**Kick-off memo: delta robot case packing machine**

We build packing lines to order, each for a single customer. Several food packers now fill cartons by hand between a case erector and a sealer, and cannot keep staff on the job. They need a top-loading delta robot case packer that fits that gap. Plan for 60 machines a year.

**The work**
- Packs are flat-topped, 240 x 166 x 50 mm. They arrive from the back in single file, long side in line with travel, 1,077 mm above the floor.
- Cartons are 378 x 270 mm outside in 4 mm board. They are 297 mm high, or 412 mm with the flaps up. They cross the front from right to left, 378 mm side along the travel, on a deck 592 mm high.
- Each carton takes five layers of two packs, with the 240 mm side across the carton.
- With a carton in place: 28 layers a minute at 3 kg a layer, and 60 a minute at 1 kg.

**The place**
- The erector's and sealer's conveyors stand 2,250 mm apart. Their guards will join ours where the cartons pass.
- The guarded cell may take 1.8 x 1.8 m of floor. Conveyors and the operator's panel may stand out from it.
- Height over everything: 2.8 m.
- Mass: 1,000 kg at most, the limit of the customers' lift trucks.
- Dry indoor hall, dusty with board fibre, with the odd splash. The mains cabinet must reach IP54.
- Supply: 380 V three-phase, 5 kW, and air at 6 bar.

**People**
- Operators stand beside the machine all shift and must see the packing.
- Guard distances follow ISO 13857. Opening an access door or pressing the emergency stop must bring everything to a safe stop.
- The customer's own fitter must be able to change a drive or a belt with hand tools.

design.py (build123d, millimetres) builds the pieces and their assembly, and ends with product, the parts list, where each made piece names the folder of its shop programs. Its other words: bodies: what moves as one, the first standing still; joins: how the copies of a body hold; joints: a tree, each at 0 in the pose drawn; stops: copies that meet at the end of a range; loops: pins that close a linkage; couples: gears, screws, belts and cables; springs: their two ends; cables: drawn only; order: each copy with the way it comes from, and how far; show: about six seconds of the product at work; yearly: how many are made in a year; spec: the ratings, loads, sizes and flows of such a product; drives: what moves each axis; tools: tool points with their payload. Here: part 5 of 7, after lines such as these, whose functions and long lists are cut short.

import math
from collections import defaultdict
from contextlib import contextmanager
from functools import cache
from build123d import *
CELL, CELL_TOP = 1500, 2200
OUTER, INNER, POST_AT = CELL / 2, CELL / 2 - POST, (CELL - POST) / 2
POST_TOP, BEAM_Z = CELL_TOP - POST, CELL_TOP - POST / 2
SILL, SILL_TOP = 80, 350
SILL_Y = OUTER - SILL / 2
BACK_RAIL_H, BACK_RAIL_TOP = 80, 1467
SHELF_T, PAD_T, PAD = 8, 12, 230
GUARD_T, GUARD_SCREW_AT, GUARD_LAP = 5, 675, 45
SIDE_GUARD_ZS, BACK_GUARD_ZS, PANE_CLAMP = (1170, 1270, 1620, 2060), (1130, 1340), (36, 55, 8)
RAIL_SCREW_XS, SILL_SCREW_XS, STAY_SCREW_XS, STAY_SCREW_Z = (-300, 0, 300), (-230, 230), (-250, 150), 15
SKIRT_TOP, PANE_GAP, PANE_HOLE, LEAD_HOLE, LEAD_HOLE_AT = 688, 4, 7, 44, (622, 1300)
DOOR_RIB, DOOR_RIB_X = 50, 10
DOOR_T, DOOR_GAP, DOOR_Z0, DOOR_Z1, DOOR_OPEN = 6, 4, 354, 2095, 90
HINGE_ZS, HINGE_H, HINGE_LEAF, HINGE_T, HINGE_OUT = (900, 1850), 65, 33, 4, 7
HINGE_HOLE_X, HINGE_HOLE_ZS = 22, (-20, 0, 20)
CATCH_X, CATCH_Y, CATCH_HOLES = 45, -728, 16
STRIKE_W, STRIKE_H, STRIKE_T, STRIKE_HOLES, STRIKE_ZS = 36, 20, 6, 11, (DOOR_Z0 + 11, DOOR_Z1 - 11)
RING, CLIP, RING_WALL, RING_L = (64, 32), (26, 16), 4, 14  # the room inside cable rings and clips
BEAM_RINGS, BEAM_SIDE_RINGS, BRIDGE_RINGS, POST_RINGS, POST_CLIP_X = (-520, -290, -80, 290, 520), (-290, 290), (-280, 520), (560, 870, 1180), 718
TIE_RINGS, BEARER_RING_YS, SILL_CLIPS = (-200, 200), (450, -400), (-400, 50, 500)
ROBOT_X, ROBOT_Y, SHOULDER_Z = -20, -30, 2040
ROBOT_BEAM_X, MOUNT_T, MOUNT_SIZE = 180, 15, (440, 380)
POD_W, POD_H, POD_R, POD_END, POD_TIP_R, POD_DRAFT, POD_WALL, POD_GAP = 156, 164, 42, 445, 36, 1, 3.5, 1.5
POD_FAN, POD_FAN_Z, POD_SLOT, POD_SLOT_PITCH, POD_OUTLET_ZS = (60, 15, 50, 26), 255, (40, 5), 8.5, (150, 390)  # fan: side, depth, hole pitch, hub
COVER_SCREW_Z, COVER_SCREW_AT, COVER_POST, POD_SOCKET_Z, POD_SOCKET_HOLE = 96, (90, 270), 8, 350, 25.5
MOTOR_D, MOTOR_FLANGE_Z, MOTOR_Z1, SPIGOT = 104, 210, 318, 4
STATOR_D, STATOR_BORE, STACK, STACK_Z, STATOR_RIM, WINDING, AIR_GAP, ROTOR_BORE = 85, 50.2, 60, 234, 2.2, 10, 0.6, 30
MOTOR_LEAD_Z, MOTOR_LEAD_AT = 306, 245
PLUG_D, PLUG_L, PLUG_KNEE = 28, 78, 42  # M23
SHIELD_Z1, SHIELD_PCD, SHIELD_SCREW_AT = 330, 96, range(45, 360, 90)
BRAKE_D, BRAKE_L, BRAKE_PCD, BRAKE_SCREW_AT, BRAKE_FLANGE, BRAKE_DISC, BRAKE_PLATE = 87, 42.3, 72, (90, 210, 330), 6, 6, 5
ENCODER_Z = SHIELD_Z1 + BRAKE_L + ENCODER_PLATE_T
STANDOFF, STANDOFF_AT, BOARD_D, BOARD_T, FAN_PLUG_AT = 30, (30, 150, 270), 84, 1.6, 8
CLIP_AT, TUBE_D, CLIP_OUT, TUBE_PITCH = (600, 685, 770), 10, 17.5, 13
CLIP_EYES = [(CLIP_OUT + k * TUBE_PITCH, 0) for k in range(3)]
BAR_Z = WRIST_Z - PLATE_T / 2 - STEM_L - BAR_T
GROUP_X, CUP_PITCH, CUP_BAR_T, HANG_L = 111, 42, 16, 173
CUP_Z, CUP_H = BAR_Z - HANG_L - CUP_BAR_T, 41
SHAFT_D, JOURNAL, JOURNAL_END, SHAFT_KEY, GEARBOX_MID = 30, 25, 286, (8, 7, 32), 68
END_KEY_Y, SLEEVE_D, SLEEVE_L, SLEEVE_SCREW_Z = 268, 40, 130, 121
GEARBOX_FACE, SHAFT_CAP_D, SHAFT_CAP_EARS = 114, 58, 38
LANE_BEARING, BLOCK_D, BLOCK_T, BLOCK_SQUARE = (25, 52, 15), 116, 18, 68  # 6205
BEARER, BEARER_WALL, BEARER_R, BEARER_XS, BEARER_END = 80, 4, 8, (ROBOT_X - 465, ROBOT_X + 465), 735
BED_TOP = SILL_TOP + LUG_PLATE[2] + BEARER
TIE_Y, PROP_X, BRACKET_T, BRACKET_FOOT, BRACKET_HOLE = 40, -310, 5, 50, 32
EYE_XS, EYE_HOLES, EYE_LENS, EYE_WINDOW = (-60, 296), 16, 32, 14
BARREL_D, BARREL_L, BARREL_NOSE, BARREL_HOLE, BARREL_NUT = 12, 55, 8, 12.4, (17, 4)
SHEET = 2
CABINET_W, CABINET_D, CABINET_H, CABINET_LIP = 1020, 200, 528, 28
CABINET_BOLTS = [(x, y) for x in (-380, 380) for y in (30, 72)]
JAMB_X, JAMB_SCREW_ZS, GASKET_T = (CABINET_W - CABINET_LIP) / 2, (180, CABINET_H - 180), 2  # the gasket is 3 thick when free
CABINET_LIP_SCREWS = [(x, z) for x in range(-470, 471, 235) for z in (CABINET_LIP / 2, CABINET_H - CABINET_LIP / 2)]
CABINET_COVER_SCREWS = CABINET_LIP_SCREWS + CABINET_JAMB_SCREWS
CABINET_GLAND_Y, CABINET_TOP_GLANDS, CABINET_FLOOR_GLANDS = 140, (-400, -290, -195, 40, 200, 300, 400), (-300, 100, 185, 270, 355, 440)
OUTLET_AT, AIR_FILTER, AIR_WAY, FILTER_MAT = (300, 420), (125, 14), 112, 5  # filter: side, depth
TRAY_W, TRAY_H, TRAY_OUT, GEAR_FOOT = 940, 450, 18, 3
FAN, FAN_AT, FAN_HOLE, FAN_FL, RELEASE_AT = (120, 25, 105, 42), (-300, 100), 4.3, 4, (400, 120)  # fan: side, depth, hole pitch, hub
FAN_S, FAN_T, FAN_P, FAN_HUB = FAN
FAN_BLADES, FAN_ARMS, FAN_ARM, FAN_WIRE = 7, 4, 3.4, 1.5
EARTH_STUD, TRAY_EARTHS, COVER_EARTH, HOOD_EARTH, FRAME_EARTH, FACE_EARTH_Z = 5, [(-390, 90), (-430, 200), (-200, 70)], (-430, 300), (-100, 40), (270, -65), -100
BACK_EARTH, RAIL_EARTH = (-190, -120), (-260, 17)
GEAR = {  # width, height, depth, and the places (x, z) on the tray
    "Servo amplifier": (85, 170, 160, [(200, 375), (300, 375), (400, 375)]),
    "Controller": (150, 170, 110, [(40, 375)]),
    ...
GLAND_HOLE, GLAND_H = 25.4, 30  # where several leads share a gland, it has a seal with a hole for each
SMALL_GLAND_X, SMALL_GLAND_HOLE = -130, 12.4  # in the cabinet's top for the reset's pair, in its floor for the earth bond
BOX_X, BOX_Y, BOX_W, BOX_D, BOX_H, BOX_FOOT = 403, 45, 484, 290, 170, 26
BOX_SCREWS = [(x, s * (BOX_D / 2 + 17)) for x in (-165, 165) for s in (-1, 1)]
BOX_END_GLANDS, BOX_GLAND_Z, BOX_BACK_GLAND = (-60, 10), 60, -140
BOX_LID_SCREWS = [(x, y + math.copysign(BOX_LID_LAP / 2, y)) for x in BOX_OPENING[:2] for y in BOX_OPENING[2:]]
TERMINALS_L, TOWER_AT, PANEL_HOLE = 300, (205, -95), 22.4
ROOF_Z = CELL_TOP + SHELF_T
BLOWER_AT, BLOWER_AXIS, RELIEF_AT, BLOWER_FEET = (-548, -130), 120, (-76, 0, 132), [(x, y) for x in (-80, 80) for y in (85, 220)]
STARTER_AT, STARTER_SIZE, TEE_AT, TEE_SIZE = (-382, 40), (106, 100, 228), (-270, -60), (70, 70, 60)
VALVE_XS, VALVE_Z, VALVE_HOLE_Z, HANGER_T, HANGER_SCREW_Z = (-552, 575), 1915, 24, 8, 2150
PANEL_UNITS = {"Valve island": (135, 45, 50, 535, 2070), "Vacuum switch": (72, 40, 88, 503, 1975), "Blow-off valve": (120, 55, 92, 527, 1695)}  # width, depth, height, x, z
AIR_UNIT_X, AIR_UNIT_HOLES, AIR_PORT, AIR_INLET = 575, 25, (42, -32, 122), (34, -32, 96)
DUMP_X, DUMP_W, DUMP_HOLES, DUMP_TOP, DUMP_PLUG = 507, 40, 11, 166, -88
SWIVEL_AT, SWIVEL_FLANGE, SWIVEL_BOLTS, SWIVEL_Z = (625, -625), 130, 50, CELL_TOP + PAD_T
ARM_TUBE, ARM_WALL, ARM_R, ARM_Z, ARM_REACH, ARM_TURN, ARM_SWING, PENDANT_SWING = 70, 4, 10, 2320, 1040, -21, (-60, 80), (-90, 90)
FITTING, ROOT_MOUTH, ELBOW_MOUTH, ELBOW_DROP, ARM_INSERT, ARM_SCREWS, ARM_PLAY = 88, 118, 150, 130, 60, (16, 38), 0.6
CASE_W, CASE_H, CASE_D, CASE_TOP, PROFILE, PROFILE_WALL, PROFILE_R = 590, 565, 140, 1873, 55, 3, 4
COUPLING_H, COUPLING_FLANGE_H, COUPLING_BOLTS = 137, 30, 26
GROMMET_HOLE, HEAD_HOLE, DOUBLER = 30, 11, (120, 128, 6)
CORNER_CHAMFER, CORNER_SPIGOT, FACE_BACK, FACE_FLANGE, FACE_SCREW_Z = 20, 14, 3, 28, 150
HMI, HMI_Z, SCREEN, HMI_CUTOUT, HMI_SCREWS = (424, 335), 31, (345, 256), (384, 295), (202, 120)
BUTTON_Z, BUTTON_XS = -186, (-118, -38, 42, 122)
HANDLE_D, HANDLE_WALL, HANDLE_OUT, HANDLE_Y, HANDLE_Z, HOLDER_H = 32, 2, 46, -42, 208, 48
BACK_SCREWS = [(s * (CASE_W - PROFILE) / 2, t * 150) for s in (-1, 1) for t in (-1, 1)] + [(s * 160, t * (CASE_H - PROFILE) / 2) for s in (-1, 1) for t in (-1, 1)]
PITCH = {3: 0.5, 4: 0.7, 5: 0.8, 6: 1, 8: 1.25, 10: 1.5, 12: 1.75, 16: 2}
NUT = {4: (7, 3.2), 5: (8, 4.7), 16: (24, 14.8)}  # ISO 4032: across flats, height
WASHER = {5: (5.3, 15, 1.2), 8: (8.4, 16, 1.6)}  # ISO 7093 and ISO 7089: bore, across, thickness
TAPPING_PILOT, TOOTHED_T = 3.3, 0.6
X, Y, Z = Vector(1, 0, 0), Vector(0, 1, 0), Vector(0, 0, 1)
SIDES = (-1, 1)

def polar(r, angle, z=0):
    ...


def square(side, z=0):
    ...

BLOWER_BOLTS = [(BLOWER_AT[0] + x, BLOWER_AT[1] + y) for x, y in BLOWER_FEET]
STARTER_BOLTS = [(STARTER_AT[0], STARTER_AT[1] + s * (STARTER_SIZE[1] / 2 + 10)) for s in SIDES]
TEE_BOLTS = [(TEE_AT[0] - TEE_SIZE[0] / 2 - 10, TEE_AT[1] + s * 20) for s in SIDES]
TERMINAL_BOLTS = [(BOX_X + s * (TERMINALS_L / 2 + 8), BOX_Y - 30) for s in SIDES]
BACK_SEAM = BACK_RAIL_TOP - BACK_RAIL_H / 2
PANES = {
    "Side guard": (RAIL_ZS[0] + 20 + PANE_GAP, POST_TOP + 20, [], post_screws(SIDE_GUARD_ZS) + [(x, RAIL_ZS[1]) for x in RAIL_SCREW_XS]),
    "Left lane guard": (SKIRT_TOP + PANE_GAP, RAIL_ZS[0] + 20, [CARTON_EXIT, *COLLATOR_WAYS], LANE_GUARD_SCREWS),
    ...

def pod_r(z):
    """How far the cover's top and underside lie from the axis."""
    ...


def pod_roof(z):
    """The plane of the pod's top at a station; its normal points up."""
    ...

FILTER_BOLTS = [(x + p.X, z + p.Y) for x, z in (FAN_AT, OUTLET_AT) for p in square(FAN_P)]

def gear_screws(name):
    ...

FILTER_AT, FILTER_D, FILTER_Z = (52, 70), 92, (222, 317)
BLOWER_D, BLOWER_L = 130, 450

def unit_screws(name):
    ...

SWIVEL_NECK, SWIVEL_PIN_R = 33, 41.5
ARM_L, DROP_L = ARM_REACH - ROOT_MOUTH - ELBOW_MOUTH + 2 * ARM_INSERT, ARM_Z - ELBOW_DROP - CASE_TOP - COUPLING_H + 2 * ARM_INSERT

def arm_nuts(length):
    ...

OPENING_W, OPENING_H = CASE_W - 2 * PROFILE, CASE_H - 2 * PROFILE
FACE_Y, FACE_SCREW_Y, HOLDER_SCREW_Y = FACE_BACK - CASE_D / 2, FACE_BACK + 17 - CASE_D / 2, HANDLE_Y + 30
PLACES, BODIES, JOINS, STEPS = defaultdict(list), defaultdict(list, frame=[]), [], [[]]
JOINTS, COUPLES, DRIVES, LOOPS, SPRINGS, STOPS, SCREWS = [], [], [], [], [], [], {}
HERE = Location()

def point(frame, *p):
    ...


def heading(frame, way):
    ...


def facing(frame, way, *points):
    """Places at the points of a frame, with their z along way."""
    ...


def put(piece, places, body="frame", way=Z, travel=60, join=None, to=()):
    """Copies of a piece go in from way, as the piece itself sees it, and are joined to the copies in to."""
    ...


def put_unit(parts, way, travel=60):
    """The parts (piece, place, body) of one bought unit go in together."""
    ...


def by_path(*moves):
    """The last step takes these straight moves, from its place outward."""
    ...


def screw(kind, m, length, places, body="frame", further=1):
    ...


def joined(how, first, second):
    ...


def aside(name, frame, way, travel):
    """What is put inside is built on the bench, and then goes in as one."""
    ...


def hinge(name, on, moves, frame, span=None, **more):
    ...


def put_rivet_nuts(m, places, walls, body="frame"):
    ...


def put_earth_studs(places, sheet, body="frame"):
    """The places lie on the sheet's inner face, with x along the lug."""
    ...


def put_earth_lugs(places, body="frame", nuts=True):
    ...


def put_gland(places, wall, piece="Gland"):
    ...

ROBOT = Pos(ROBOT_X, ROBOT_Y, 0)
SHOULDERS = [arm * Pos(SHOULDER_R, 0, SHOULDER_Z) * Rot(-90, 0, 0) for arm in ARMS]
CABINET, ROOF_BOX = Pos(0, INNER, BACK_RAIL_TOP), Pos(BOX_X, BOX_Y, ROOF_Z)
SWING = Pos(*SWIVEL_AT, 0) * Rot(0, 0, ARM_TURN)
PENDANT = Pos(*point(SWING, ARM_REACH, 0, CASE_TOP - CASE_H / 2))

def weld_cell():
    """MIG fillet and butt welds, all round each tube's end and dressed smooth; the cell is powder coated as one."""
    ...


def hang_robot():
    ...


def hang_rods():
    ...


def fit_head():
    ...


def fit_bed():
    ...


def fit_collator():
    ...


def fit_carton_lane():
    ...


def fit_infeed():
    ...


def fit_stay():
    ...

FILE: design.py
def fit_cabinet():
    put_rivet_nuts(8, facing(CABINET, Z, *CABINET_BOLTS), ["Back rail-1"])
    earths = [CABINET * Plane((x, SHEET + TRAY_OUT, z), x_dir=way, z_dir=Y).location for (x, z), way in zip(TRAY_EARTHS, (X, Z, X))]
    with aside("cabinet", HERE, Y, 150):
        shell = put("Cabinet shell", CABINET)
        with aside("tray", HERE, Y, 200):
            put_earth_studs(earths, put("Gear tray", CABINET, join="weld", to=shell))
        for s in SIDES:
            end = put("Cabinet end", CABINET * Pos(s * (CABINET_W - SHEET) / 2, 0, 0), way=X * s, travel=10, join="weld", to=shell)
            jamb = put("Cabinet jamb", CABINET * Pos(s * JAMB_X, CABINET_D, 0), way=Y, travel=10, join="weld", to=end)
            put_rivet_nuts(5, facing(CABINET, Y, *[(s * JAMB_X, CABINET_D, z) for z in JAMB_SCREW_ZS]), jamb)
        put_rivet_nuts(5, facing(CABINET, Y, *[(x, CABINET_D, z) for x, z in CABINET_LIP_SCREWS]), shell)
    screw("Hex", 8, 25, facing(CABINET, Z, *[(x, y, SHEET) for x, y in CABINET_BOLTS]), further=CABINET_LIP + 2)
    put_gland(facing(CABINET, Z, *[(x, CABINET_GLAND_Y, CABINET_H) for x in CABINET_TOP_GLANDS]) + facing(CABINET, -Z, *[(x, CABINET_GLAND_Y, 0) for x in CABINET_FLOOR_GLANDS]), SHEET)
    put_gland(facing(CABINET, Z, (SMALL_GLAND_X, CABINET_GLAND_Y, CABINET_H)) + facing(CABINET, -Z, (SMALL_GLAND_X, CABINET_GLAND_Y, 0)), SHEET, "Small gland")
    for name, (w, h, d, places) in GEAR.items():
        put(name, [CABINET * Pos(x, SHEET + TRAY_OUT, z) for x, z in places], way=Y, travel=190)
    put("Tapping screw", facing(CABINET * Pos(0, GEAR_FOOT, 0), Y, *[p for name in GEAR for p in gear_screws(name)]), travel=12)
    put_earth_lugs(earths)
    bond = Plane((RAIL_EARTH[0], OUTER, BACK_SEAM + RAIL_EARTH[1]), x_dir=X, z_dir=Y).location
    put_earth_lugs([bond], nuts=False)
    screw("Button", 5, 8, bond * Pos(0, 0, TOOTHED_T + 1))
    lid = CABINET * Pos(0, CABINET_D + GASKET_T, 0)
    with aside("cabinet cover", HERE, Y, FAN_T + 10):
        strap = [lid * Plane((COVER_EARTH[0], 0, COVER_EARTH[1]), x_dir=-Z, z_dir=-Y).location]
        cover = put("Cabinet cover", lid)
        put_earth_studs(strap, cover)
        put("Cabinet gasket", lid * Pos(0, -GASKET_T, 0), way=-Y, travel=20, join="glue", to=cover)
        put_earth_lugs(strap)
        outlet = lid * Pos(FAN_AT[0], -FAN_T, FAN_AT[1]) * Rot(-90, 0, 0)
        put_unit([("Fan frame", outlet, "frame"), ("Fan rotor", outlet, "fan"), ("Fan leads", outlet, "frame")], -Z, 10)
        for p in square(FAN_P):
            put("Nut M4", outlet * Pos(p.X, p.Y, FAN_T - FAN_FL - NUT[4][1]), way=p.normalized(), travel=25)
        # Through the two mats the fan moves 55 m3/h, and 300 W warm the cabinet by 11 K.
        for x, z in (FAN_AT, OUTLET_AT):
            put_unit([(piece, lid * Plane((x, SHEET, z), x_dir=-X, z_dir=Y).location, "frame") for piece in ("Filter louvre", "Filter mat")], Z, 10)
        screw("Button", 4, 25, facing(lid, Y, *[(x, SHEET + AIR_FILTER[1], z) for x, z in FILTER_BOLTS]))
        put("Nut M4", facing(lid, -Y, *[(x, 0, z) for x, z in FILTER_BOLTS[4:]]), travel=15)
        release = lid * Pos(RELEASE_AT[0], SHEET, RELEASE_AT[1]) * Rot(90, 180, 0)
        put_unit([("Release body", release, "frame"), ("Release button", release, "frame")], Z)
        put("Panel nut", facing(release, -Z, (0, 0, -SHEET)))
    hinge("fan", "frame", "fan", outlet)  # its own motor runs whenever the 24 V are on
    screw("Button", 5, 16, facing(lid, Y, *[(x, SHEET, z) for x, z in CABINET_COVER_SCREWS]))


def fit_roof():
    roof = Pos(0, 0, ROOF_Z)
    put("Terminal strip", Pos(BOX_X, TERMINAL_BOLTS[0][1], ROOF_Z), travel=10)
    screw("Button", 4, 10, facing(roof, Z, *[(*p, GEAR_FOOT) for p in TERMINAL_BOLTS]))
    bond = roof * Pos(*FRAME_EARTH) * Rot(0, 0, 90)
    put_earth_lugs([bond], nuts=False)
    screw("Button", 5, 8, bond * Pos(0, 0, TOOTHED_T + 1))
    with aside("roof box", HERE, Z, 70):
        hood, strap = put("Box hood", ROOF_BOX), [ROOF_BOX * Plane((HOOD_EARTH[0], SHEET - BOX_D / 2, HOOD_EARTH[1]), x_dir=X, z_dir=Y).location]
        put_earth_studs(strap, hood)
        for s, piece in zip(SIDES, ("Box end", "Box gland end")):
            put(piece, ROOF_BOX * Pos(s * (BOX_W - SHEET) / 2, 0, 0), way=X * s, travel=10, join="weld", to=hood)
        put_gland(facing(ROOF_BOX, X, *[(BOX_W / 2, y, BOX_GLAND_Z) for y in BOX_END_GLANDS]) + facing(ROOF_BOX, Y, (BOX_BACK_GLAND, BOX_D / 2, BOX_GLAND_Z)), SHEET)
        put_rivet_nuts(5, facing(ROOF_BOX, Z, *[(*p, BOX_H) for p in BOX_LID_SCREWS]), hood)
        put_earth_lugs(strap)
        tower = ROOF_BOX * Pos(*TOWER_AT, BOX_H)
        put_unit([("Tower base", tower, "frame")] + [(f"{colour} lens", tower * Pos(0, 0, 35 * k), "frame") for k, colour in enumerate(("Amber", "Green", "Red"), 1)], Z, 15)
        put("Panel nut", tower * Pos(0, 0, -SHEET) * Rot(180, 0, 0), travel=12)
    screw("Button", 5, 8, facing(ROOF_BOX, Z, *[(x, y, SHEET) for x, y in BOX_SCREWS]))
    put("Box lid", ROOF_BOX * Pos(0, 0, BOX_H), travel=20)
    screw("Button", 5, 14, facing(ROOF_BOX, Z, *[(*p, BOX_H + SHEET) for p in BOX_LID_SCREWS]))
    blower = roof * Pos(*BLOWER_AT)
    put_unit([("Blower", blower, "frame"), ("Blower filter", blower * Pos(*FILTER_AT), "frame"), ("Blower relief", blower * Pos(RELIEF_AT) * Rot(90, 0, 0), "frame")], Z, 20)
    screw("Hex", 8, 12, facing(roof, Z, *[(*p, 4) for p in BLOWER_BOLTS]))
    put("Starter", roof * Pos(*STARTER_AT), travel=20)
    put("Vacuum tee", roof * Pos(*TEE_AT), travel=20)
    screw("Button", 6, 10, facing(roof, Z, *[(*p, 4) for p in STARTER_BOLTS + TEE_BOLTS]))


def fit_valves():
    wall = Pos(0, -INNER, 0)
    for piece, x, units in zip(("Valve hanger", "Valve panel"), VALVE_XS, ((), PANEL_UNITS)):
        with aside(piece.lower(), HERE, Y, 10):
            put(piece, wall)
            put("Vacuum valve", wall * Pos(x, HANGER_T, VALVE_Z), way=Y, travel=10)
            screw("Button", 5, 16, facing(wall, -Y, *[(x, 0, VALVE_Z + s * VALVE_HOLE_Z) for s in SIDES]))
            for name in units:
                put(name, wall * Pos(PANEL_UNITS[name][3], 0, PANEL_UNITS[name][4]), way=-Y, travel=10)
                screw("Button", 5, 16, facing(wall, Y, *[(px, HANGER_T, z) for px, z in unit_screws(name)]))
        by_path(Y * 10, -Z * 150, -Y * 220)
        screw("Button", 5, 14, facing(wall, Y, *[(x, HANGER_T, HANGER_SCREW_Z + s * VALVE_HOLE_Z) for s in SIDES]))
        by_path(Y * 100, -Z * 600, -Y * 300)
    for piece, x, holes in (("Air unit", AIR_UNIT_X, AIR_UNIT_HOLES), ("Dump valve", DUMP_X, DUMP_HOLES)):
        seat = Pos(x, INNER, BACK_SEAM)
        put(piece, seat, way=-Y, travel=10)
        screw("Button", 5, 10, facing(seat, -Y, *[(s * holes, -4, 0) for s in SIDES]))


def fit_pendant():
    level, drop = SWING * Pos(0, 0, ARM_Z), SWING * Pos(ARM_REACH, 0, 0)
    root = put_unit([("Swivel base", SWING * Pos(0, 0, SWIVEL_Z), "frame"), ("Swivel elbow", level, "swing arm")], Z, 20)
    for place in facing(Pos(*SWIVEL_AT), Z, *square(2 * SWIVEL_BOLTS, SWIVEL_Z + PAD_T)):
        screw("Hex", 8, 20, place)

    def put_tube(piece, at, length, way):
        with aside(piece.lower(), at, way, ARM_INSERT + 10):
            put_rivet_nuts(8, facing(at, X, *arm_nuts(length)), put(piece, at, "swing arm"), "swing arm")

    put_tube("Arm tube", level * Pos(ROOT_MOUTH - ARM_INSERT, 0, 0) * Rot(0, 90, 0), ARM_L, Z)
    put("Arm elbow", drop * Pos(0, 0, ARM_Z), "swing arm", X, 70)
    screw("Cap", 8, 30, facing(level, -Z, *[(x, 0, -FITTING / 2) for d in ARM_SCREWS for x in (ROOT_MOUTH - d, ARM_REACH - ELBOW_MOUTH + d)]), "swing arm")
    by_path(-Z * 35, -Y * PAD)
    put_tube("Drop tube", drop * Pos(0, 0, CASE_TOP + COUPLING_H - ARM_INSERT), DROP_L, -Z)
    neck = put_unit([("Coupling sleeve", drop * Pos(0, 0, CASE_TOP), "swing arm"), ("Coupling flange", PENDANT * Pos(0, 0, CASE_H / 2), "pendant")], -Z, 70)
    screw("Button", 8, 30, facing(drop, X, *[(FITTING / 2, 0, z) for d in ARM_SCREWS for z in (ARM_Z - ELBOW_DROP + d, CASE_TOP + COUPLING_H - d)]), "swing arm")
    hinge("swing", "frame", "swing arm", SWING * Pos(0, 0, SWIVEL_Z + SWIVEL_NECK), ARM_SWING, holds_by=root)
    hinge("swivel", "swing arm", "pendant", drop * Pos(0, 0, CASE_TOP + COUPLING_FLANGE_H), PENDANT_SWING, holds_by=neck)
    STOPS.extend({"joint": name, "at": end, "between": pair} for name, span, pair in (("swing", ARM_SWING, root), ("swivel", PENDANT_SWING, neck)) for end in span)
    x, z = (CASE_W - PROFILE) / 2, (CASE_H - PROFILE) / 2
    halves, sides = [PENDANT * Rot(0, turn, 0) for turn in (0, 180)], []
    with aside("case", HERE, -Z, 20):
        rails = put("Case top", PENDANT * Pos(0, 0, z), "pendant") + put("Case bottom", PENDANT * Pos(0, 0, -z), "pendant")
        put("Case doubler", PENDANT * Pos(0, 0, CASE_H / 2 - PROFILE_WALL - DOUBLER[2]), "pendant", X, CASE_W / 2 + 20, "glue", rails[:1])
        for s in SIDES:
            put("Grommet", facing(PENDANT, Z * s, (0, 0, z + s * PROFILE / 2)), "pendant", travel=10)
        for n, half in enumerate(halves):
            with aside(f"case side {n + 1}", half, X, 30):
                side = put("Case side", half * Pos(x, 0, 0), "pendant")
                for s, rail in zip((1, -1), rails[::-1] if n else rails):
                    put("Case corner", half * Pos(x, 0, s * z) * Rot(0, 45 - 45 * s, 0), "pendant", Z if s > 0 else X, 30, "glue", [*side, rail])
                edge = half * Pos(CASE_W / 2, 0, 0)
                holders = put("Handle holder", [edge * Pos(0, 0, s * HANDLE_Z) for s in SIDES], "pendant", X, 10)
                screw("Cap", 6, 12, facing(edge, -X, *[(-PROFILE_WALL, HOLDER_SCREW_Y, s * HANDLE_Z) for s in SIDES]), "pendant", PROFILE)
                handle = put("Handle", edge * Pos(HANDLE_OUT, HANDLE_Y, -HANDLE_Z - HOLDER_H / 2), "pendant", travel=480, join="glue", to=holders)
                for s in SIDES:
                    put("Handle plug", facing(edge, Z * s, (HANDLE_OUT, HANDLE_Y, s * (HANDLE_Z + HOLDER_H / 2))), "pendant", travel=20, join="press", to=handle)
            sides += side
        earth = [PENDANT * Plane((SHEET - OPENING_W / 2, FACE_SCREW_Y, FACE_EARTH_Z), x_dir=-Z, z_dir=X).location]
        with aside("case face", HERE, -Y, 40):
            put_earth_studs(earth, put("Case face", PENDANT, "pendant"), "pendant")
            put_earth_lugs(earth, "pendant")
        for half in halves:
            put("Tapping screw", facing(half, -X, *[(OPENING_W / 2 - SHEET, FACE_SCREW_Y, s * FACE_SCREW_Z) for s in SIDES]), "pendant", travel=12)
        put_rivet_nuts(5, facing(PENDANT, Y, *[(bx, CASE_D / 2, bz) for bx, bz in BACK_SCREWS]), [sides[1]] * 2 + [sides[0]] * 2 + rails[::-1] * 2, "pendant")
    screw("Cap", 6, 20, facing(PENDANT, -Z, *square(2 * COUPLING_BOLTS, CASE_H / 2 - PROFILE_WALL - DOUBLER[2])), "pendant", PROFILE)
    face = PENDANT * Pos(0, FACE_Y, 0) * Rot(90, 0, 0)
    screen = put_unit([(piece, face * Pos(0, HMI_Z), "pendant") for piece in ("Panel body", "Panel tape", "Panel glass")], Z)
    joined("glue", screen, screen[1:])
    screw("Button", 4, 6, facing(face, -Z, *[(s * HMI_SCREWS[0], HMI_Z + t * HMI_SCREWS[1], -SHEET) for s in SIDES for t in SIDES]), "pendant")
    for bx, parts in zip(BUTTON_XS, (("Switch plate", "Switch knob"), ("Start body", "Start button"), ("Selector body", "Selector knob"), ("Stop body", "Stop mushroom"))):
        put_unit([(piece, face * Pos(bx, BUTTON_Z), "pendant") for piece in parts], Z)
    put("Panel nut", facing(face, -Z, *[(bx, BUTTON_Z, -SHEET) for bx in BUTTON_XS]), "pendant")
    with aside("case back", HERE, Y, 20):
        earth = [PENDANT * Plane((BACK_EARTH[0], CASE_D / 2, BACK_EARTH[1]), x_dir=-Z, z_dir=-Y).location]
        put_earth_studs(earth, put("Case back", PENDANT * Pos(0, CASE_D / 2, 0), "pendant"), "pendant")
        put_earth_lugs(earth, "pendant")
    screw("Button", 5, 14, facing(PENDANT, Y, *[(bx, CASE_D / 2 + SHEET, bz) for bx, bz in BACK_SCREWS]), "pendant")


def fit_cable_ways():
    """Each run of cables and tubes lies along a member of the frame, in rings: the face's normal, the way of the run, and the places."""
    rings = [(Z, Y, [(POST_AT, y, CELL_TOP) for y in (BEAM_RINGS[1], *BEAM_RINGS[3:])] + [(ROBOT_X + s * ROBOT_BEAM_X, y, CELL_TOP) for s in SIDES for y in BRIDGE_RINGS[s > 0:]] + [(BEARER_XS[1], BEARER_RING_YS[0], BED_TOP)]),
             (Z, X, [(-x, POST_AT, CELL_TOP) for x in BEAM_RINGS[:3:2]] + [(x, TIE_Y, BED_TOP) for x in TIE_RINGS]),
             (Y, X, [(x, -INNER, BEAM_Z) for x in BEAM_SIDE_RINGS] + [(SILL_SCREW_XS[0], SILL - OUTER, SILL_TOP - SILL / 2)]),
             (-X, Y, [(INNER, y, BEAM_Z) for y in BEAM_SIDE_RINGS]),
             (-X, Z, [(INNER, POST_AT, z) for z in POST_RINGS]),
             (X, Y, [(BEARER_XS[0] + BEARER / 2, BEARER_RING_YS[1], BED_TOP - BEARER / 2)])]
    clips = [(Y, Z, [(POST_CLIP_X, OUTER, z) for z in POST_RINGS]), (-Z, X, [(x, SILL_Y, SILL_TOP - SILL) for x in SILL_CLIPS])]
    for piece, rows in (("Cable ring", rings), ("Cable clip", clips)):
        for place in [Plane(at, x_dir=along, z_dir=normal).location for normal, along, points in rows for at in points]:
            put(piece, place, travel=10)
            screw("Button", 5, 10, place * Pos(0, 0, RING_WALL), further=RING[1] + 2 * RING_WALL)


def fit_guards():
    walls = {90: ("Right skirt", "Right lane guard", "Side guard"), 270: ("Left skirt", "Left lane guard", "Side guard"), 180: ("Lower back guard", "Back guard", "Upper back guard")}
    for turn, panes in walls.items():
        wall = Rot(0, 0, turn) * Pos(0, -OUTER, 0) * Rot(90, 0, 0)
        put(panes[0], wall, way=-Y, travel=200)  # two panes close round each conveyor, from below and from above
        put(panes[1], wall)
        by_path(Vector(*heading(wall, Z)) * (130 if turn == 180 else 10), Z * 400)
        put(panes[2], wall, travel=10)
        points = [p for piece in panes for p in PANES[piece][3]]
        seats, clamps = ([wall * Pos(x, z, GUARD_T) for x, z in points if (z == SIDE_GUARD_ZS[1]) == clamped] for clamped in (False, True))
        put("Washer M5", seats, travel=10)
        screw("Button", 5, 12, [seat * Pos(0, 0, WASHER[5][2]) for seat in seats])
        put("Pane clamp", clamps, travel=10)
        screw("Button", 5, 20, [clamp * Pos(0, 0, PANE_CLAMP[2]) for clamp in clamps])


def fit_doors():
    for s, door in zip(SIDES, ("left door", "right door")):
        catches = [Pos(s * CATCH_X, CATCH_Y, SILL_TOP), Pos(s * CATCH_X, CATCH_Y, POST_TOP) * Rot(0, 180, 0)]
        catch = put("Door catch", catches, travel=10)
        screw("Cap", 4, 10, [place * Pos(t * CATCH_HOLES, 0, 4) for place in catches for t in SIDES])
        pins = [Pos(s * INNER, -OUTER - HINGE_OUT, z) * Rot(0, 90 - 90 * s, 0) for z in HINGE_ZS]
        with aside(door, HERE, -Y, 30):
            pane = put("Door", Pos(s * INNER, DOOR_T * (s + 1) / 2 - OUTER, 0) * Rot(0, 0, 90 - 90 * s) * Rot(90, 0, 0), door)
            leaves = [put_unit([("Hinge fixed leaf", pin, "frame"), ("Hinge moving leaf", pin, door)], -Y, 10) for pin in pins]
            bolts = [place for pin in pins for place in facing(pin, -Y, *[(-HINGE_HOLE_X, HINGE_OUT - HINGE_T, up) for up in HINGE_HOLE_ZS])]
            screw("Button", 5, 16, bolts, door)
            seats = [bolt * Pos(0, 0, -HINGE_T - DOOR_T) * Rot(180, 0, 0) for bolt in bolts]
            put("Washer M5", seats, door, travel=10)
            put("Nut M5", [seat * Pos(0, 0, WASHER[5][2]) for seat in seats], door, travel=10)
            strike = put("Door strike", [Pos(s * CATCH_X, DOOR_T - OUTER, z) for z in STRIKE_ZS], door, Y, 10)
            seats = facing(HERE, -Y, *[(s * CATCH_X + t * STRIKE_HOLES, -OUTER, z) for z in STRIKE_ZS for t in SIDES])
            put("Washer M5", seats, door, travel=10)
            put("Security screw", [seat * Pos(0, 0, WASHER[5][2]) for seat in seats], door, travel=13)
            put("Door rib", Pos(s * DOOR_RIB_X, DOOR_T - OUTER, 0), door, Y, 10, "glue", pane)
        screw("Button", 5, 10, [place for pin in pins for place in facing(pin, -Y, *[(HINGE_HOLE_X, HINGE_OUT - HINGE_T, up) for up in HINGE_HOLE_ZS])])
        hinge(door, "frame", door, Pos(s * INNER, -OUTER - HINGE_OUT, HINGE_ZS[0]) * Rot(90 - 90 * s, 0, 0), (0, DOOR_OPEN), holds_by="hand")  # shut, the magnet of its catch holds it
        STOPS.extend([{"joint": door, "at": 0, "between": [strike[0], catch[0]]}, {"joint": door, "at": DOOR_OPEN, "between": [leaves[0][0], *pane]}])


for stage in (weld_cell, hang_robot, hang_rods, fit_head, fit_bed, fit_cable_ways, fit_collator, fit_carton_lane, fit_infeed, fit_cabinet, fit_roof, fit_valves, fit_pendant, fit_guards, fit_stay, fit_doors):
    stage()


# ================================================================ cables, hoses and tubes
# Rails: 380 V three-phase, 16 A: supply cord, lockable breaker, shrouded mains terminals, one unbroken sheathed cable to the pendant's main switch and back;
#   from there two contactors in series feed the drives, and a 6 A breaker the power supply. Tray, cover, roof box, frame, pendant face and back have earth wires;
#   the frame's is 6 mm2, from the tray, where the supply's earth ends, to a bare spot on the back rail.
#   220 V (phase to neutral), 6 A and 18 A peak each: three servo amplifiers, one on each pole of a 10 A breaker. 380 V, 1 A each: three inverters on a second one.
#   24 V 10 A: the power supply, through the fuse block, 2 A a way: controller, sensors, valves, panel, safety relay, fans, and one way for each brake.
#   5 V 0.2 A: each amplifier, for its encoder. Air, 6 bar: filter regulator and dump valve. Vacuum, -60 kPa: the blower. The roof box holds 24 V only, in 32 cores.
# Shoulders: one unbroken screened hybrid cable (4 x 1.5, brake pair and signal, fan, thermistor and encoder pairs) from amplifier to pod plug.
#   In the pod one lead goes to the motor and its thermistor, one to the joint board, which switches the brake (24 V 0.85 A) and passes encoder and fan on.
# Conveyors: screened 4 x 1 cables from the inverters. Blower: 2 A, from the contactors by its own cable and starter.
# Each vacuum valve joins six cups to the blower or to the blow-off air; a thin tube takes their pressure to the vacuum switch.
# Safety relay: the emergency stop and the four door switches reach it on leads of their own, in two channels. Its instant contacts start the amplifiers' quick
#   stop; 0.2 s later its delayed contacts drop their safe torque off, both contactors, the brakes' 24 V (stop category 1) and both solenoids of the dump
#   valve, which empties the valve island, the carton stops and the blow-off. The controller only reads it. The reset button's first contact has a pair of its
#   own to the relay's reset input, in series with the contactors' mirror contacts: a welded contactor bars the restart.
#   The release button on the cabinet feeds the brakes past the relay for as long as it is held, so that the arms can be moved by hand.
# Controller: touch panel, selector and the reset's second contact (pendant cable), pack, flight sensor,
#   vacuum switch; its outputs work the vacuum valves, valve island, blow-off and tower. The collator's encoder closes its inverter's loop, and each pair of
#   flights sets the count right at the flight sensor.
CABLES, BEND = [], 3.3  # bend radius, in diameters
SUPPLY_LUG, STRAP_LUG, BOND_LUG, RAIL_LUG, COVER_LUG, SHELF_LUG, HOOD_LUG, FACE_LUG, BACK_LUG = range(9)
BLUE, SKY, ORANGE, DARK, PALE, EARTH = "#1f4f92 plastic", "#2f86c4 plastic", "#d8501c rubber", "black rubber", "#e4dde0 plastic", "#7fae1c plastic"


def station(at, way, body="frame", frame=HERE):
    return [body, point(frame, *at), heading(frame, Vector(way).normalized())]


def runs(d, *corners, body="frame", frame=HERE):
    """Straight from corner to corner, with a bend at each."""
    corners = [Vector(corner) for corner in corners]
    ways = [(b - a).normalized() for a, b in zip(corners, corners[1:])]
    spots = [(corners[0], ways[0])]
    for corner, before, after in zip(corners[1:], ways, ways[1:]):
        cut = BEND * d * math.tan(math.radians(before.get_angle(after)) / 2)
        spots += [(corner - before * cut, before), (corner + after * cut, after)]
    return [station(at, way, body, frame) for at, way in spots + [(corners[-1], ways[-1])]]


def cable(d, finish, *corners, before=(), after=(), frame=HERE):
    CABLES.append({"d": d, "finish": finish, "through": [*before, *(runs(d, *corners, frame=frame) if corners else ()), *after]})


def spot(piece, n, *at):
    return Vector(*point(PLACES[piece][n], *at))


def lay_vacuum():
    tee = Vector(*TEE_AT, ROOF_Z)
    cable(36, PALE, before=[station(spot("Blower filter", 0, FILTER_D / 2 + 14, 0, FILTER_Z[1] - 38), X), station(tee + Z * (TEE_SIZE[2] + 25), -Z)])
    slack = {-1: [((-580, -610, 1740), (0, 0, -1)), ((-500, -650, 1595), (1, 0.5, 0)), ((-335, -280, 1690), (1, 0.7, 0))], 1: [((600, -605, 1745), (0, 0, -1)), ((490, -650, 1535), (-1, 0.5, 0)), ((300, -285, 1660), (-1, 0.7, 0))]}
    for n, s in enumerate(SIDES):
        outlet, inlet = tee + (s * 17, -TEE_SIZE[1] / 2 - 20, 20), spot("Vacuum valve", n, 0, 25, 58)
        over = [(outlet.X, -500, outlet.Z), (330 if s > 0 else -420, -500, outlet.Z)]
        dip = station((inlet.X - 90, -560, 2135), (0.7, -0.45, -0.8)) if s > 0 else station(above(inlet, POST_TOP), -Z)
        cable(22, BLUE, outlet, *over, after=[dip, station(inlet, -Z)])
        clips = PLACES["Tube clip"][::-1]
        rod, clips = ("rod 1", clips[len(CLIP_AT):]) if s > 0 else ("rod 6", clips[:len(CLIP_AT)])
        for k, eye in enumerate(CLIP_EYES):
            across, cup = (k - 1) * TUBE_PITCH, s * (GROUP_X + (1 - k) * CUP_PITCH)
            loop = [station(Vector(at) + shift * across, way) for (at, way), shift in zip(slack[s], (X * s, -Z, -Z))]
            head = [((s * 12, -104 - 10.5 * k, BAR_Z + 15 - 6 * k), (0, 0, -1)), ((s * 12, -52, BAR_Z - 36 - 22 * k), (0, 1, -0.2 - 0.2 * k)), ((s * 48, 1, BAR_Z - 42 - 33 * k), (s, 0.3 * k, -0.2 - 0.7 * k))]
            plugged = [((cup, 0, CUP_Z + CUP_BAR_T + z), -Z) for z in (26, 4)]
            cable(TUBE_D, BLUE, before=[station(spot("Vacuum valve", n, s * across, 25, -50), -Z), *loop, *[station((*eye, 0), -Z, rod, clip) for clip in clips]], after=[station(at, way, "plate", ROBOT) for at, way in head + plugged])
        for d, unit_at, port_z, lane in ((4, spot("Vacuum switch", 0, -8 - 12 * (s < 0), -20, -PANEL_UNITS["Vacuum switch"][2] / 2), -8, 0), (6, spot("Blow-off valve", 0, -32 - 16 * (s < 0), -20, PANEL_UNITS["Blow-off valve"][2] / 2), -24, 1)):
            port = spot("Vacuum valve", n, -27 * s, 25, port_z)
            y, x, high = port.Y + 20 + 8 * lane, 445 - 10 * lane, BEAM_Z - 17 - 9 * lane
            over = [(unit_at.X, y, port.Z), (x, y, port.Z), (x, 14 - INNER, high), (-x, 14 - INNER, high), (-x, y, port.Z), port + X * 40] if s < 0 else [(unit_at.X, port.Y, port.Z)]
            cable(d, BLUE, unit_at, (unit_at.X, unit_at.Y, port.Z), *over, port)

def lay_pods():
    board = ENCODER_Z + STANDOFF + BOARD_T + 3
    for at in SHOULDERS:
        socket = Vector(0, 15 - pod_r(POD_SOCKET_Z), POD_SOCKET_Z)
        cable(3, DARK, before=[station(polar(MOTOR_D / 2 - 7, MOTOR_LEAD_AT, MOTOR_LEAD_Z + 2), polar(-1, MOTOR_LEAD_AT, -1), frame=at), station(polar(STATOR_D / 2 - 1.8, MOTOR_LEAD_AT, STACK_Z + STACK), -Z, frame=at)])
        cable(4, DARK, before=[station(polar(MOTOR_D / 2 + 8, MOTOR_LEAD_AT, MOTOR_LEAD_Z + 20), Z, frame=at), station(socket + (-4, -1, -4), X - Y * 0.4, frame=at)])
        cable(3, DARK, polar(20, 90, ENCODER_Z + 13), polar(54, 90, ENCODER_Z + 13), polar(54, 90, board), polar(BOARD_D / 2 - 1, 90, board), frame=at)
        cable(3, DARK, polar(BRAKE_D / 2, 210, SHIELD_Z1 + 30), polar(56, 210, SHIELD_Z1 + 30), polar(56, 210, board), polar(BOARD_D / 2 - 1, 210, board), frame=at)
        cable(4.5, DARK, polar(BOARD_D / 2 - 1, 330, board), polar(58, 330, board), polar(58, 330, ENCODER_Z), frame=at, after=[station(polar(60, 300, POD_SOCKET_Z + 4), polar(1, 210), frame=at), station(socket + (4, -1, 4), (-1, -0.3, 0), frame=at)])
        fan = pod_roof(POD_FAN_Z).from_local_coords((0, POD_FAN[0] / 2, 1 - POD_WALL - POD_FAN[1]))
        cable(2.5, DARK, fan, fan + Z * 12, polar(62, 310, fan.Z + 20), polar(62, 350, fan.Z + 40), polar(58, FAN_PLUG_AT, fan.Z + 80), polar(58, FAN_PLUG_AT, board), polar(BOARD_D / 2 - 1, FAN_PLUG_AT, board), frame=at)


def unit(name, n=0, end=1, across=0, out=50):
    """A point on the top or the underside of a unit in the cabinet."""
    return spot(name, n, across, out, end * GEAR[name][1] / 2)


def from_top(x, end, shift=(0, 0)):
    """Stations from a unit in the cabinet up to one of its top glands, and the place of the cable in that gland."""
    gland = Vector(x, INNER + CABINET_GLAND_Y, BACK_RAIL_TOP + CABINET_H - 14) + shift
    return [station(end, Z)], gland


def above(p, z):
    return Vector(p.X, p.Y, z)


def lay_power():
    """Servo and blower cables lie on the bridge and the back beam."""
    level, low, bridge = ROOF_Z + BOX_GLAND_Z, CELL_TOP + 29, ROBOT_X - ROBOT_BEAM_X
    ends = [unit("Servo amplifier", n, out=CABINET_GLAND_Y - SHEET - TRAY_OUT) for n in range(3)]
    tail, clear = (spot("Pod angle plug", 0, 0, y, PLUG_KNEE) for y in (PLUG_L - PLUG_D / 2, 180))
    cable(12, ORANGE, tail, clear, (ends[2].X, 560, low), above(ends[2], low), ends[2])
    for n, (x, join, y) in enumerate(((bridge, 440, POST_AT - 8), (bridge + 16, -370, POST_AT - 22))):
        plug = spot("Pod plug", n, 0, 0, PLUG_L + 6)
        cable(12, ORANGE, plug, above(plug, level), (x, join, low), (x, y, low), (ends[n].X, y, low), above(ends[n], low), ends[n])
    starter = Vector(*STARTER_AT, ROOF_Z)
    inside, gland = from_top(CABINET_TOP_GLANDS[1], unit("Mains terminals", across=10, out=38))
    cable(9, DARK, gland, above(gland, level), (bridge - 20, 600, low), (bridge - 20, 300, low), (bridge - 20, starter.Y, level), (starter.X + STARTER_SIZE[0] / 2, starter.Y, level), before=inside)
    cable(9, DARK, starter + (-STARTER_SIZE[0] / 2, -20, BLOWER_AXIS), spot("Blower", 0, BLOWER_D / 2, 150, BLOWER_AXIS))


def over_beams(gland, out):
    """From a top gland along the back and the right beam, out from their middle."""
    z = CELL_TOP + 16
    return [gland, above(gland, z + 20), (gland.X + 80, POST_AT + out, z), (POST_AT + out, POST_AT + out, z), (POST_AT + out, -330, z)]


def lay_pendant():
    """Main switch, touch panel, emergency stop and reset: four cables side by side through the arm."""
    level, panel_y = ROOF_Z + BOX_GLAND_Z, BOX_Y + BOX_END_GLANDS[0]
    mains, stop = from_top(CABINET_TOP_GLANDS[0], unit("Mains terminals", across=-40, out=38)), from_top(CABINET_TOP_GLANDS[2], unit("Safety relay", out=95), (0, 4))
    reset = from_top(SMALL_GLAND_X, unit("Safety relay", across=14, out=105))
    from_box = [(BOX_X + TERMINALS_L / 2, panel_y + 15, ROOF_Z + 40), (BOX_X + BOX_W / 2 - 40, panel_y, level), (POST_AT + 20, panel_y, level), (POST_AT + 20, -200, CELL_TOP + 29), (POST_AT + 20, -330, CELL_TOP + 29)]
    leads = [(11, mains[0], over_beams(mains[1], 24), (-1, -6), (BUTTON_XS[0], BUTTON_Z)), (10, [], from_box, (-1, 6), (60, HMI_Z - 40)), (5, stop[0], over_beams(stop[1], 13), (8, 0), (BUTTON_XS[3], BUTTON_Z)),
             (4, reset[0], over_beams(reset[1], -5), (7.5, -5), (BUTTON_XS[1], BUTTON_Z - 4.5))]
    for k, (d, inside, roof, side, (x, z)) in enumerate(leads):
        side, under = Vector(side), BEAM_Z + 12 - 14 * k
        rise = Vector(*point(SWING, *side))
        dive = [(rise.X, -410, roof[-1][2]), (rise.X, -490, under), above(rise, under), above(rise, SWIVEL_Z + 20)]
        arm = runs(d, side + Z * (ARM_Z - 50), side + Z * (ARM_Z - 3 - side.X), (ARM_REACH - 6 - side.X, side.Y, ARM_Z - 3 - side.X), (ARM_REACH - 6 - side.X, side.Y, ARM_Z - ELBOW_DROP), body="swing arm", frame=SWING)
        neck = [station((-side.X, side.Y, height), -Z, "pendant", PENDANT) for height in (CASE_H / 2 + 10, OPENING_H / 2 - 5)]
        cable(d, DARK, *roof, *dive, before=inside, after=[*arm, *neck, station((x, 30, z + 50), -Z, "pendant", PENDANT), station((x, FACE_Y + 50, z), -Y, "pendant", PENDANT)])
    for x in BUTTON_XS[1:3]:
        back = FACE_Y + 50
        CABLES.append({"d": 4, "finish": DARK, "through": runs(4, (x, back, HMI_Z - 120), (x, back + 20, HMI_Z - 120), (x, back + 20, BUTTON_Z), (x, back, BUTTON_Z), body="pendant", frame=PENDANT)})
    for n, depth in ((FACE_LUG, -38), (BACK_LUG, -46)):
        cable(4, EARTH, before=[station(spot("Earth lug", n, 18, 0, 2.5), -Z, "pendant"), station(spot("Switch plate", 0, -7.5, 0, depth), X, "pendant")])


def lay_roof():
    level, strip_y, strip_top, strip_end = ROOF_Z + BOX_GLAND_Z, TERMINAL_BOLTS[0][1], ROOF_Z + GEAR_FOOT + 44, BOX_X + TERMINALS_L / 2
    tower = spot("Tower base", 0, 0, 0, -10)
    cable(5, DARK, tower, (tower.X, tower.Y, strip_top + 70), (strip_end - 8, strip_y, strip_top + 40), (strip_end - 8, strip_y, strip_top))
    (inside, gland), x, bridge = from_top(CABINET_TOP_GLANDS[3], unit("Controller", out=104)), BOX_X + BOX_BACK_GLAND, ROBOT_X + ROBOT_BEAM_X
    cable(12, DARK, gland, above(gland, level), (bridge, 620, level), (bridge, 560, CELL_TOP + 22), (bridge, 450, CELL_TOP + 22), (x, 300, level), (x, strip_y + 110, level), (x, strip_y + 25, strip_top - 14), before=inside)
    for n in (SHELF_LUG, HOOD_LUG):
        lug = spot("Earth lug", n, 18, 0, 2.5)
        out = Vector(*heading(PLACES["Earth lug"][n], X))
        cable(4, EARTH, before=[station(lug, out), station((lug.X + 30 * out.X, strip_y - 25, strip_top - 14), Y)])

    def to_header(k, z):
        """Off the right beam, under the swivel's pad, and to the rings behind the header."""
        x, y, low = INNER - 8 - 5 * (k % 4), 26 - INNER + 8 * (0 < k < 5), BEAM_Z - 15 + 6 * (k if k < 5 else 4 - k)
        return [(x, -420 - 6 * k, z), (x, -500, low), (SWIVEL_AT[0] - 110, -560, low), (SWIVEL_AT[0] - 165, y, low)]

    ends = [spot("Vacuum valve", n, -27 * s, 25, 10) for n, s in enumerate(SIDES)] + [spot(name, 0, -w / 2, -20, 0) for name, (w, *_) in PANEL_UNITS.items()]
    for k, end in enumerate(ends):
        hole, x, z = polar(5, 72 * k), POST_AT + 10 - 5 * k, CELL_TOP + 29
        y, high, start, way = BOX_Y + BOX_END_GLANDS[1] + hole.X, level + hole.Y, strip_end - 30 - 12 * k, to_header(k, z)
        roof = [(start, strip_y + 25, strip_top - 14), (start, y + 20, strip_top - 14), (strip_end + 30, y, high), (x, y, high), (x, -200, z), (x, -350, z)]
        drop = Vector(end.X + 30 if k == 0 else 428 - 7 * k, *way[-1][1:])
        cable(4.5, DARK, *roof, *way, drop, above(drop, end.Z + (8 if end.Y < -INNER else 40)), (drop.X, end.Y, end.Z), end)
    for n, s in enumerate(SIDES):  # the doors' upper switches
        (inside, gland), catch, way = from_top(CABINET_TOP_GLANDS[2], unit("Safety relay", across=8 * s, out=85), (3.5 * s, -2.5)), spot("Door catch", 2 * n + 1, 0, 10, 10), to_header(5 + n, CELL_TOP + 16)
        drop = Vector(catch.X, *way[-1][1:])
        cable(4.5, SKY, *over_beams(gland, 7 - 6 * n), *way, drop, above(drop, catch.Z), catch, before=inside)


def lay_cabinet():
    """Wires run in the gap between the two rows of units."""
    lane_z = BACK_RAIL_TOP + 265
    links = [(5, "Breaker", 0, "Mains terminals", 0), (5, "Mains terminals", 0, "Contactor", 1), (4, "Mains terminals", 0, "Control breaker", 0), (4, "Contactor", 0, "Mains terminals", 0),
             (5, "Contactor", 1, "Contactor", 0), (4, "Control breaker", 0, "Power supply", 0), (4, "Power supply", 0, "Fuse block", 0), (3, "Fuse block", 0, "Controller", 0), (3, "Fuse block", 0, "Safety relay", 0),
             (3, "Safety relay", 0, "Controller", 0), (3, "Safety relay", 0, "Contactor", 0), (3, "Safety relay", 0, "Contactor", 1)]
    for k, name in enumerate(("Servo amplifier", "Inverter")):
        links += [(4, "Contactor", 0, "Drive breaker", k)] + [(d, *source, name, n) for d, source in ((4, ("Drive breaker", k)), (3, ("Controller", 0))) for n in range(3)]
    links += [(d, "Safety relay", 0, "Servo amplifier", n) for d in (4, 3) for n in range(3)]  # quick stop with safe torque off, and the brake's 24 V
    links += [(3, "Safety relay", 0, "Contactor", 0), (3, "Contactor", 0, "Contactor", 1), (3, "Contactor", 1, "Safety relay", 0)]  # the reset's loop through the mirror contacts
    for k, (d, *pair) in enumerate(links):
        z, ends = lane_z + 5.5 * (k % 5 - 2), []
        for name, n in (pair[:2], pair[2:]):
            upper = spot(name, n, 0, 0, 0).Z > lane_z
            ends.append(unit(name, n, -1 if upper else 1, 7 * (k % 5 - 2), 12 + 6.5 * (k // 5)))
        a, b = ends
        if abs(a.X - b.X) > 2 * BEND * d:
            cable(d, DARK if d > 3 else BLUE, a, (a.X, a.Y, z), (b.X, b.Y, z), b)
        else:
            cable(d, DARK if d > 3 else BLUE, before=[station(end, Z * (b.Z - a.Z)) for end in ends])
    x, gland_y, lug = CABINET_FLOOR_GLANDS[0], INNER + CABINET_GLAND_Y, spot("Earth lug", SUPPLY_LUG, 18, 0, 2.5)
    inlet = unit("Breaker", end=-1)
    cable(14, DARK, (-POST_AT, 1050, 7), (-POST_AT, gland_y, 7), (-POST_AT, gland_y, 1380), (x, gland_y, 1380), (x, gland_y, BACK_RAIL_TOP + 14), after=[station(inlet, Z)])
    cable(4, EARTH, lug, (x - 18, lug.Y, lug.Z), (x - 18, lug.Y + 20, inlet.Z))
    near, far = (spot("Earth lug", n, 18, 0, 2.5) for n in (STRAP_LUG, COVER_LUG))
    cable(4, EARTH, near, near + Z * 90, near + (0, 60, 90), near + (0, 60, -130), (far.X, far.Y - 30, near.Z - 130), far - Z * 50, far)  # with slack to lay the cover aside
    (near, far), x, under = (spot("Earth lug", n, 18, 0, 2.5) for n in (BOND_LUG, RAIL_LUG)), SMALL_GLAND_X, BACK_RAIL_TOP - GLAND_H - 25
    cable(5, EARTH, near, (x, near.Y, near.Z), (x, gland_y, near.Z), (x, gland_y, under), (x - 50, far.Y + 15, under), (x - 80, far.Y + 3, far.Z), far)
    fan, supply = spot("Fan leads", 0, 0, -FAN_S / 2 - 12, FAN_WIRE / 2), unit("Fuse block", end=-1, across=-10, out=66)
    cable(3, DARK, fan, (fan.X, fan.Y, lane_z), (supply.X, fan.Y, lane_z), (supply.X, supply.Y, lane_z), supply)
    for k, end in enumerate([unit("Fuse block", end=-1, across=10, out=66)] + [unit("Servo amplifier", n, -1, -30, 110) for n in range(3)]):
        button = spot("Release body", 0, 5 - 3.3 * k, 0, -50)
        y = button.Y - 25
        cable(3, BLUE, button, (button.X, y, button.Z), (button.X, y, lane_z - 4 * k), above(end, lane_z - 4 * k), end)


def bundle(k):
    """The way of one of thirteen leads through the rings: down the right back post, over the bed, and out beside the left bearer."""
    across, up = 8 * (k % 6) - 20, 13 + 9 * (k // 6)
    x, y, z, tie = INNER - up, POST_AT + across, BED_TOP + up, TIE_Y + across
    right, left, low = BEARER_XS[1] - across, BEARER_XS[0] + BEARER / 2 + up, BED_TOP - BEARER / 2 - across
    return [Vector(p) for p in ((x, y, POST_RINGS[2] + 40), (x, y, z), (right, y - 120, z), (right, 290, z), (right - 110, 180, z), (right - 110, tie, z), (-310, tie, z), (left + 30, -50, z), (left, -200, low), (left, -545, low))]


def from_cabinet(k, start):
    """From a unit's underside through a floor gland and the back guard, to the top of the bundle."""
    hole = polar(5.2, 72 * k) + (CABINET_FLOOR_GLANDS[4 + k // 5], INNER + CABINET_GLAND_Y)
    z, under, top = min(start.Z - 20, BACK_RAIL_TOP + 246 + 5.5 * (k % 5)), BACK_RAIL_TOP - GLAND_H - 20 - 6 * (k % 5), bundle(4 + k)[0]
    pane, y = polar(13, 36 * k) + LEAD_HOLE_AT, hole.Y + (18 if k < 5 else 0)  # the first gland's leads pass behind the second's
    return [start, above(start, z), above(hole, z), above(hole, under), *[(hole.X + 60, y, under)] * (k < 5), (pane.X, y, under), (pane.X, y, pane.Y), (pane.X, top.Y, pane.Y)]


def lay_field():
    gland_y, floor, post = INNER + CABINET_GLAND_Y, BACK_RAIL_TOP - GLAND_H, INNER - 14
    for n, (x, piece) in enumerate(zip(CABINET_FLOOR_GLANDS[1:4], ("Collator gearmotor", "Gearmotor", "Infeed gearmotor"))):
        box, lane = spot(piece, 0, 155, 50, GEARBOX_MID + 88), Vector(POST_CLIP_X + 6 - 12 * n, gland_y + 40, floor - 52 + 10 * n)
        out = [unit("Inverter", n, -1, out=CABINET_GLAND_Y - SHEET - TRAY_OUT), (x, gland_y, lane.Z), (x + 80, lane.Y, lane.Z), lane]
        if n < 2:
            low, y, left = SILL_TOP - SILL - 13, SILL_Y - 6 + 12 * n, -560 - 12 * n
            down = [(lane.X, OUTER + 13, POST_RINGS[2] + 50), (lane.X, OUTER + 13, low), (INNER - 30, OUTER + 13 + 10 * n, low), (INNER - 100, y, low)]
            cable(9, DARK, *out, *down, (left, y, low), (left, box.Y + 90, low), (box.X, box.Y + 90, low), box + Y * 90, box)
        else:
            cable(9, DARK, *out, above(lane, box.Z), (lane.X, box.Y, box.Z), box)
    inlet, outlet = spot("Air unit", 0, *AIR_INLET), spot("Dump valve", 0, 0, AIR_PORT[1], DUMP_TOP)
    island = spot("Valve island", 0, PANEL_UNITS["Valve island"][0] / 2, -20, 0)
    on_floor = [((805, 1000, 5), -Y), ((790, 640, 5), (-0.3, -1, 0)), ((670, 400, 5), -X), ((inlet.X, 490, 5), Y), (above(inlet, 130), Z), (inlet, Z)]
    cable(10, SKY, before=[station(*step) for step in on_floor])

    def along_beam(k, y):
        """An air tube from the valve island, through the rings inside the right beam."""
        port, z = island + Z * (16 - 8 * k), BEAM_Z + 8 - 8 * k
        return [port, (post, port.Y, port.Z), (post, -560, port.Z), (post, -340, z), (post, y, z)]

    coil = [station(Vector(540 + 28 * math.cos(a), outlet.Y - 2 * k, 1805 - 28 * math.sin(a)), (-math.sin(a), 0, -math.cos(a))) for k, a in enumerate(math.pi / 2 * k for k in range(5))]
    cable(6, SKY, *along_beam(0, outlet.Y), (post, outlet.Y, 2000), after=[*coil, station(outlet, -Z)])
    blow = spot("Blow-off valve", 0, 0, -20, PANEL_UNITS["Blow-off valve"][2] / 2)
    cable(6, SKY, (blow.X + 40, blow.Y, island.Z - PANEL_UNITS["Valve island"][2] / 2), blow + X * 40)

    def sag(k):
        return station((-250, -560 - 6.5 * k, 392), X)

    for k, (n, s) in enumerate((n, s) for n in range(2) for s in SIDES):
        port, y = spot("Stop actuator", n, s * 38, -12, 26), 590 - 7 * k
        hang = [station((port.X - 100, -560 - 6.5 * k, 452 - 8 * s), (1, 0, 0.3))] * n
        cable(6, BLUE, *along_beam(k + 1, y), (post, y, LEAD_HOLE_AT[1] + 40), *bundle(k), after=[sag(k), *hang, station(port + (s * 20, 0, -25), (0, 0, 1)), station(port, X * -s)])
    inputs = [unit("Controller", end=-1, across=30 + 8 * k, out=104 - 7 * k) for k in range(6)]
    for n in range(2):
        cell = spot("Photocell", n, 22 - 44 * n, -9, EYE_LENS)
        climb = [station((-130, -590, 500), (0.5, 0, 1))] if n == 0 else [station((175, -592, 470), (1, 0, 0.3)), station((318, -585, 580), (0, 0.1, 1))]
        cable(5, SKY, *from_cabinet(n, inputs[n]), *bundle(4 + n), after=[sag(4 + n), *climb, station(cell + (16 - 32 * n, 0, -20), Z), station(cell, X * (2 * n - 1))])
        catch, way = spot("Door catch", 2 * n, 0, 10, 10), bundle(6 + n)  # the doors' lower switches
        y, z = SILL - OUTER + 13 + 7 * n, SILL_TOP - SILL / 2
        cable(4.5, SKY, *from_cabinet(2 + n, unit("Safety relay", end=-1, across=16 * n - 8, out=90)), *way, (way[-1].X + 30, y, z), (catch.X, y, z), (catch.X, y, catch.Z), catch)
    cell, way = spot("Photocell", 2, 22, -9, EYE_LENS), bundle(8)
    cable(5, DARK, *from_cabinet(4, inputs[2]), way[0], above(way[0], cell.Z), (cell.X + 50, way[0].Y, cell.Z), cell + Y * 50, cell)
    cell, way = spot("Flight sensor", 0, -22, -9, EYE_LENS), bundle(9)
    cable(5, DARK, *from_cabinet(5, inputs[3]), *way[:4], (cell.X + 50, cell.Y + 20, cell.Z - 80), cell + X * 50, cell)
    encoder, way = spot("Collator encoder", 0, 335, 50, GEARBOX_MID), bundle(10)
    cable(5, DARK, *from_cabinet(6, unit("Inverter", 0, -1, 20, 60)), *way[:7], (encoder.X + 110, encoder.Y, way[6].Z), encoder + X * 110, encoder)
    (overrun, drop), way = (spot("Barrel photocell", n, 0, 0, BARREL_NOSE - BARREL_L) for n in range(2)), bundle(11)
    cable(4.5, DARK, *from_cabinet(7, inputs[4]), *way[:7], above(overrun + Y * 70, way[6].Z), overrun + Y * 70, overrun)
    way = bundle(12)
    cable(4.5, DARK, *from_cabinet(8, inputs[5]), way[0], above(way[0], drop.Z), (drop.X + 40, way[0].Y - 80, drop.Z), drop + X * 40, drop)
    plug, lead = spot("Dump valve", 0, 0, DUMP_PLUG, AIR_PORT[2]), from_cabinet(9, unit("Safety relay", end=-1, out=100))
    cable(5, DARK, *lead, above(plug - Y * 35, lead[-1][2]), plug - Y * 35, plug)


for stage in (lay_vacuum, lay_pods, lay_power, lay_pendant, lay_roof, lay_cabinet, lay_field):
    stage()

# ================================================================ the product
CELL_PAINT, YELLOW, BLACK, GREY, SATIN = "#cfccc0 paint", "#e3a70c paint", "#1d1d1f paint", "#b4b4ae paint", "stainless steel"
S235, DC01, STAINLESS, ALUMINIUM, ACETAL = "mild steel S235", "steel DC01", "stainless steel 304", "aluminium 6061-T6", "acetal (POM)"


def made(material, finish, *names):
    return {name: {"folder": name.lower().replace(" ", "_"), "material": material, "finish": finish} for name in names}


def bought(what, **parts):
    """The parts of one unit as sold, each (material, finish, grams, threads ...)."""
    return {name.replace("_", " "): {"bought": what, "material": material, "finish": finish, "grams": grams, **({"threads": threads} if threads else {})} for name, (material, finish, grams, *threads) in parts.items()}


def thread(male, d, start, way, length, pitch=None):
    start = Vector(*start)
    return {"male": male, "d": d, "pitch": pitch or PITCH[d], "from": list(start), "to": list(start + way * length)}


def operator_thread():
    return thread(True, 22, (0, 0, 0), -Z, 12, 1)


def gearmotor(what, case, sleeve, **more):
    tapped = [thread(False, 8, p, Z, 16) for p in square(BLOCK_SQUARE)] + [thread(False, 4, (0, s * SHAFT_CAP_EARS, GEARBOX_FACE), -Z, 10) for s in SIDES]
    set_screws = [thread(False, 6, way * (SLEEVE_D / 2) + Z * SLEEVE_SCREW_Z, -way, wall) for way, wall in ((X, 4.2), (-Y, 7.5))]
    return bought(f"worm geared motor size 40, hollow shaft 25, 380 V {what}", **{case: ("aluminium", "#26364f paint", 7600, *tapped), sleeve: ("steel C45", "steel", 630, *set_screws)}, **more)


PIECES = {
    **made(S235, CELL_PAINT, "Left door post", "Right door post", "Left back post", "Right back post", "Header beam", "Top beam", "Rail", "Bridge rail", "Sill", "Back rail", "Foot plate", "Gusset", "Post stop", "Sill stop", "Mounting plate", "Blower shelf", "Box shelf", "Swivel pad"),
    **made(DC01, "#b9b6ab paint", "Cabinet shell", "Cabinet end", "Cabinet jamb", "Cabinet cover", "Gear tray"),
    **made(DC01, "#d8d8d4 paint", "Box hood", "Box end", "Box gland end", "Box lid"),
    **made(DC01, "#cfcbb0 paint", "Valve hanger", "Valve panel"),
    **made("PC", "clear", "Door", "Door rib", *PANES, "Infeed lid", "Chute", "Chute foot", "Pack stop"),
    **made("cast iron", YELLOW, "Base"),
    **made("ABS", "#e8b41c plastic", "Pod cover", "Pod top"),
    **made(ALUMINIUM, "aluminium", "Bearing housing", "Motor housing", "End shield", "Encoder plate", "Moving plate", "Tool stem", "Gripper bar", "Rear hanger", "Cup bar", "Bearing block"),
    **made("alloy steel 42CrMo4", "steel", "Output shaft", "Rotor shaft"),
    **made("FR4", "green", "Joint board"),
    **made(ALUMINIUM, "#2a2828 paint", "Crank hub", "Crank tube", "Crank tip", "Crank cap", "Rod end"),
    **made("aluminium 7075-T6", "#7a1018 paint", "Rod tube"),
    **made("stainless steel 303", SATIN, "Ball stud", "Drive shaft", "Idler axle"),
    **made(ACETAL, "black plastic", "Ball liner", "Ball lid", "Front hanger"),
    **made(ACETAL, "white plastic", "Idler wheel"),
    **made("spring steel", "steel", "Rod spring"),
    **made(STAINLESS, SATIN, "Bearer", "Bearer cap", "Bearer lug", "Torque arm", "Jack block", "Case doubler", "Bed tie", "Bed leg", "Leg plate", "Carton foot", "Collator leg", "Cross bar", "Return bar", "Idler sleeve", "Carton front side", "Carton back side", "Front guide bracket",
           "Back guide bracket", "Guide rail", "Stop shaft", "Stop pawl", "Collator front side", "Collator back side", "Collator cover", "Collator hood", "Hood pan", "Hood bar", "Pocket guide", "Fence",
           "Infeed left side", "Infeed right side", "Saddle", "Pole", "Infeed stay", "Stay spacer", "Infeed pan", "Pane clamp"),
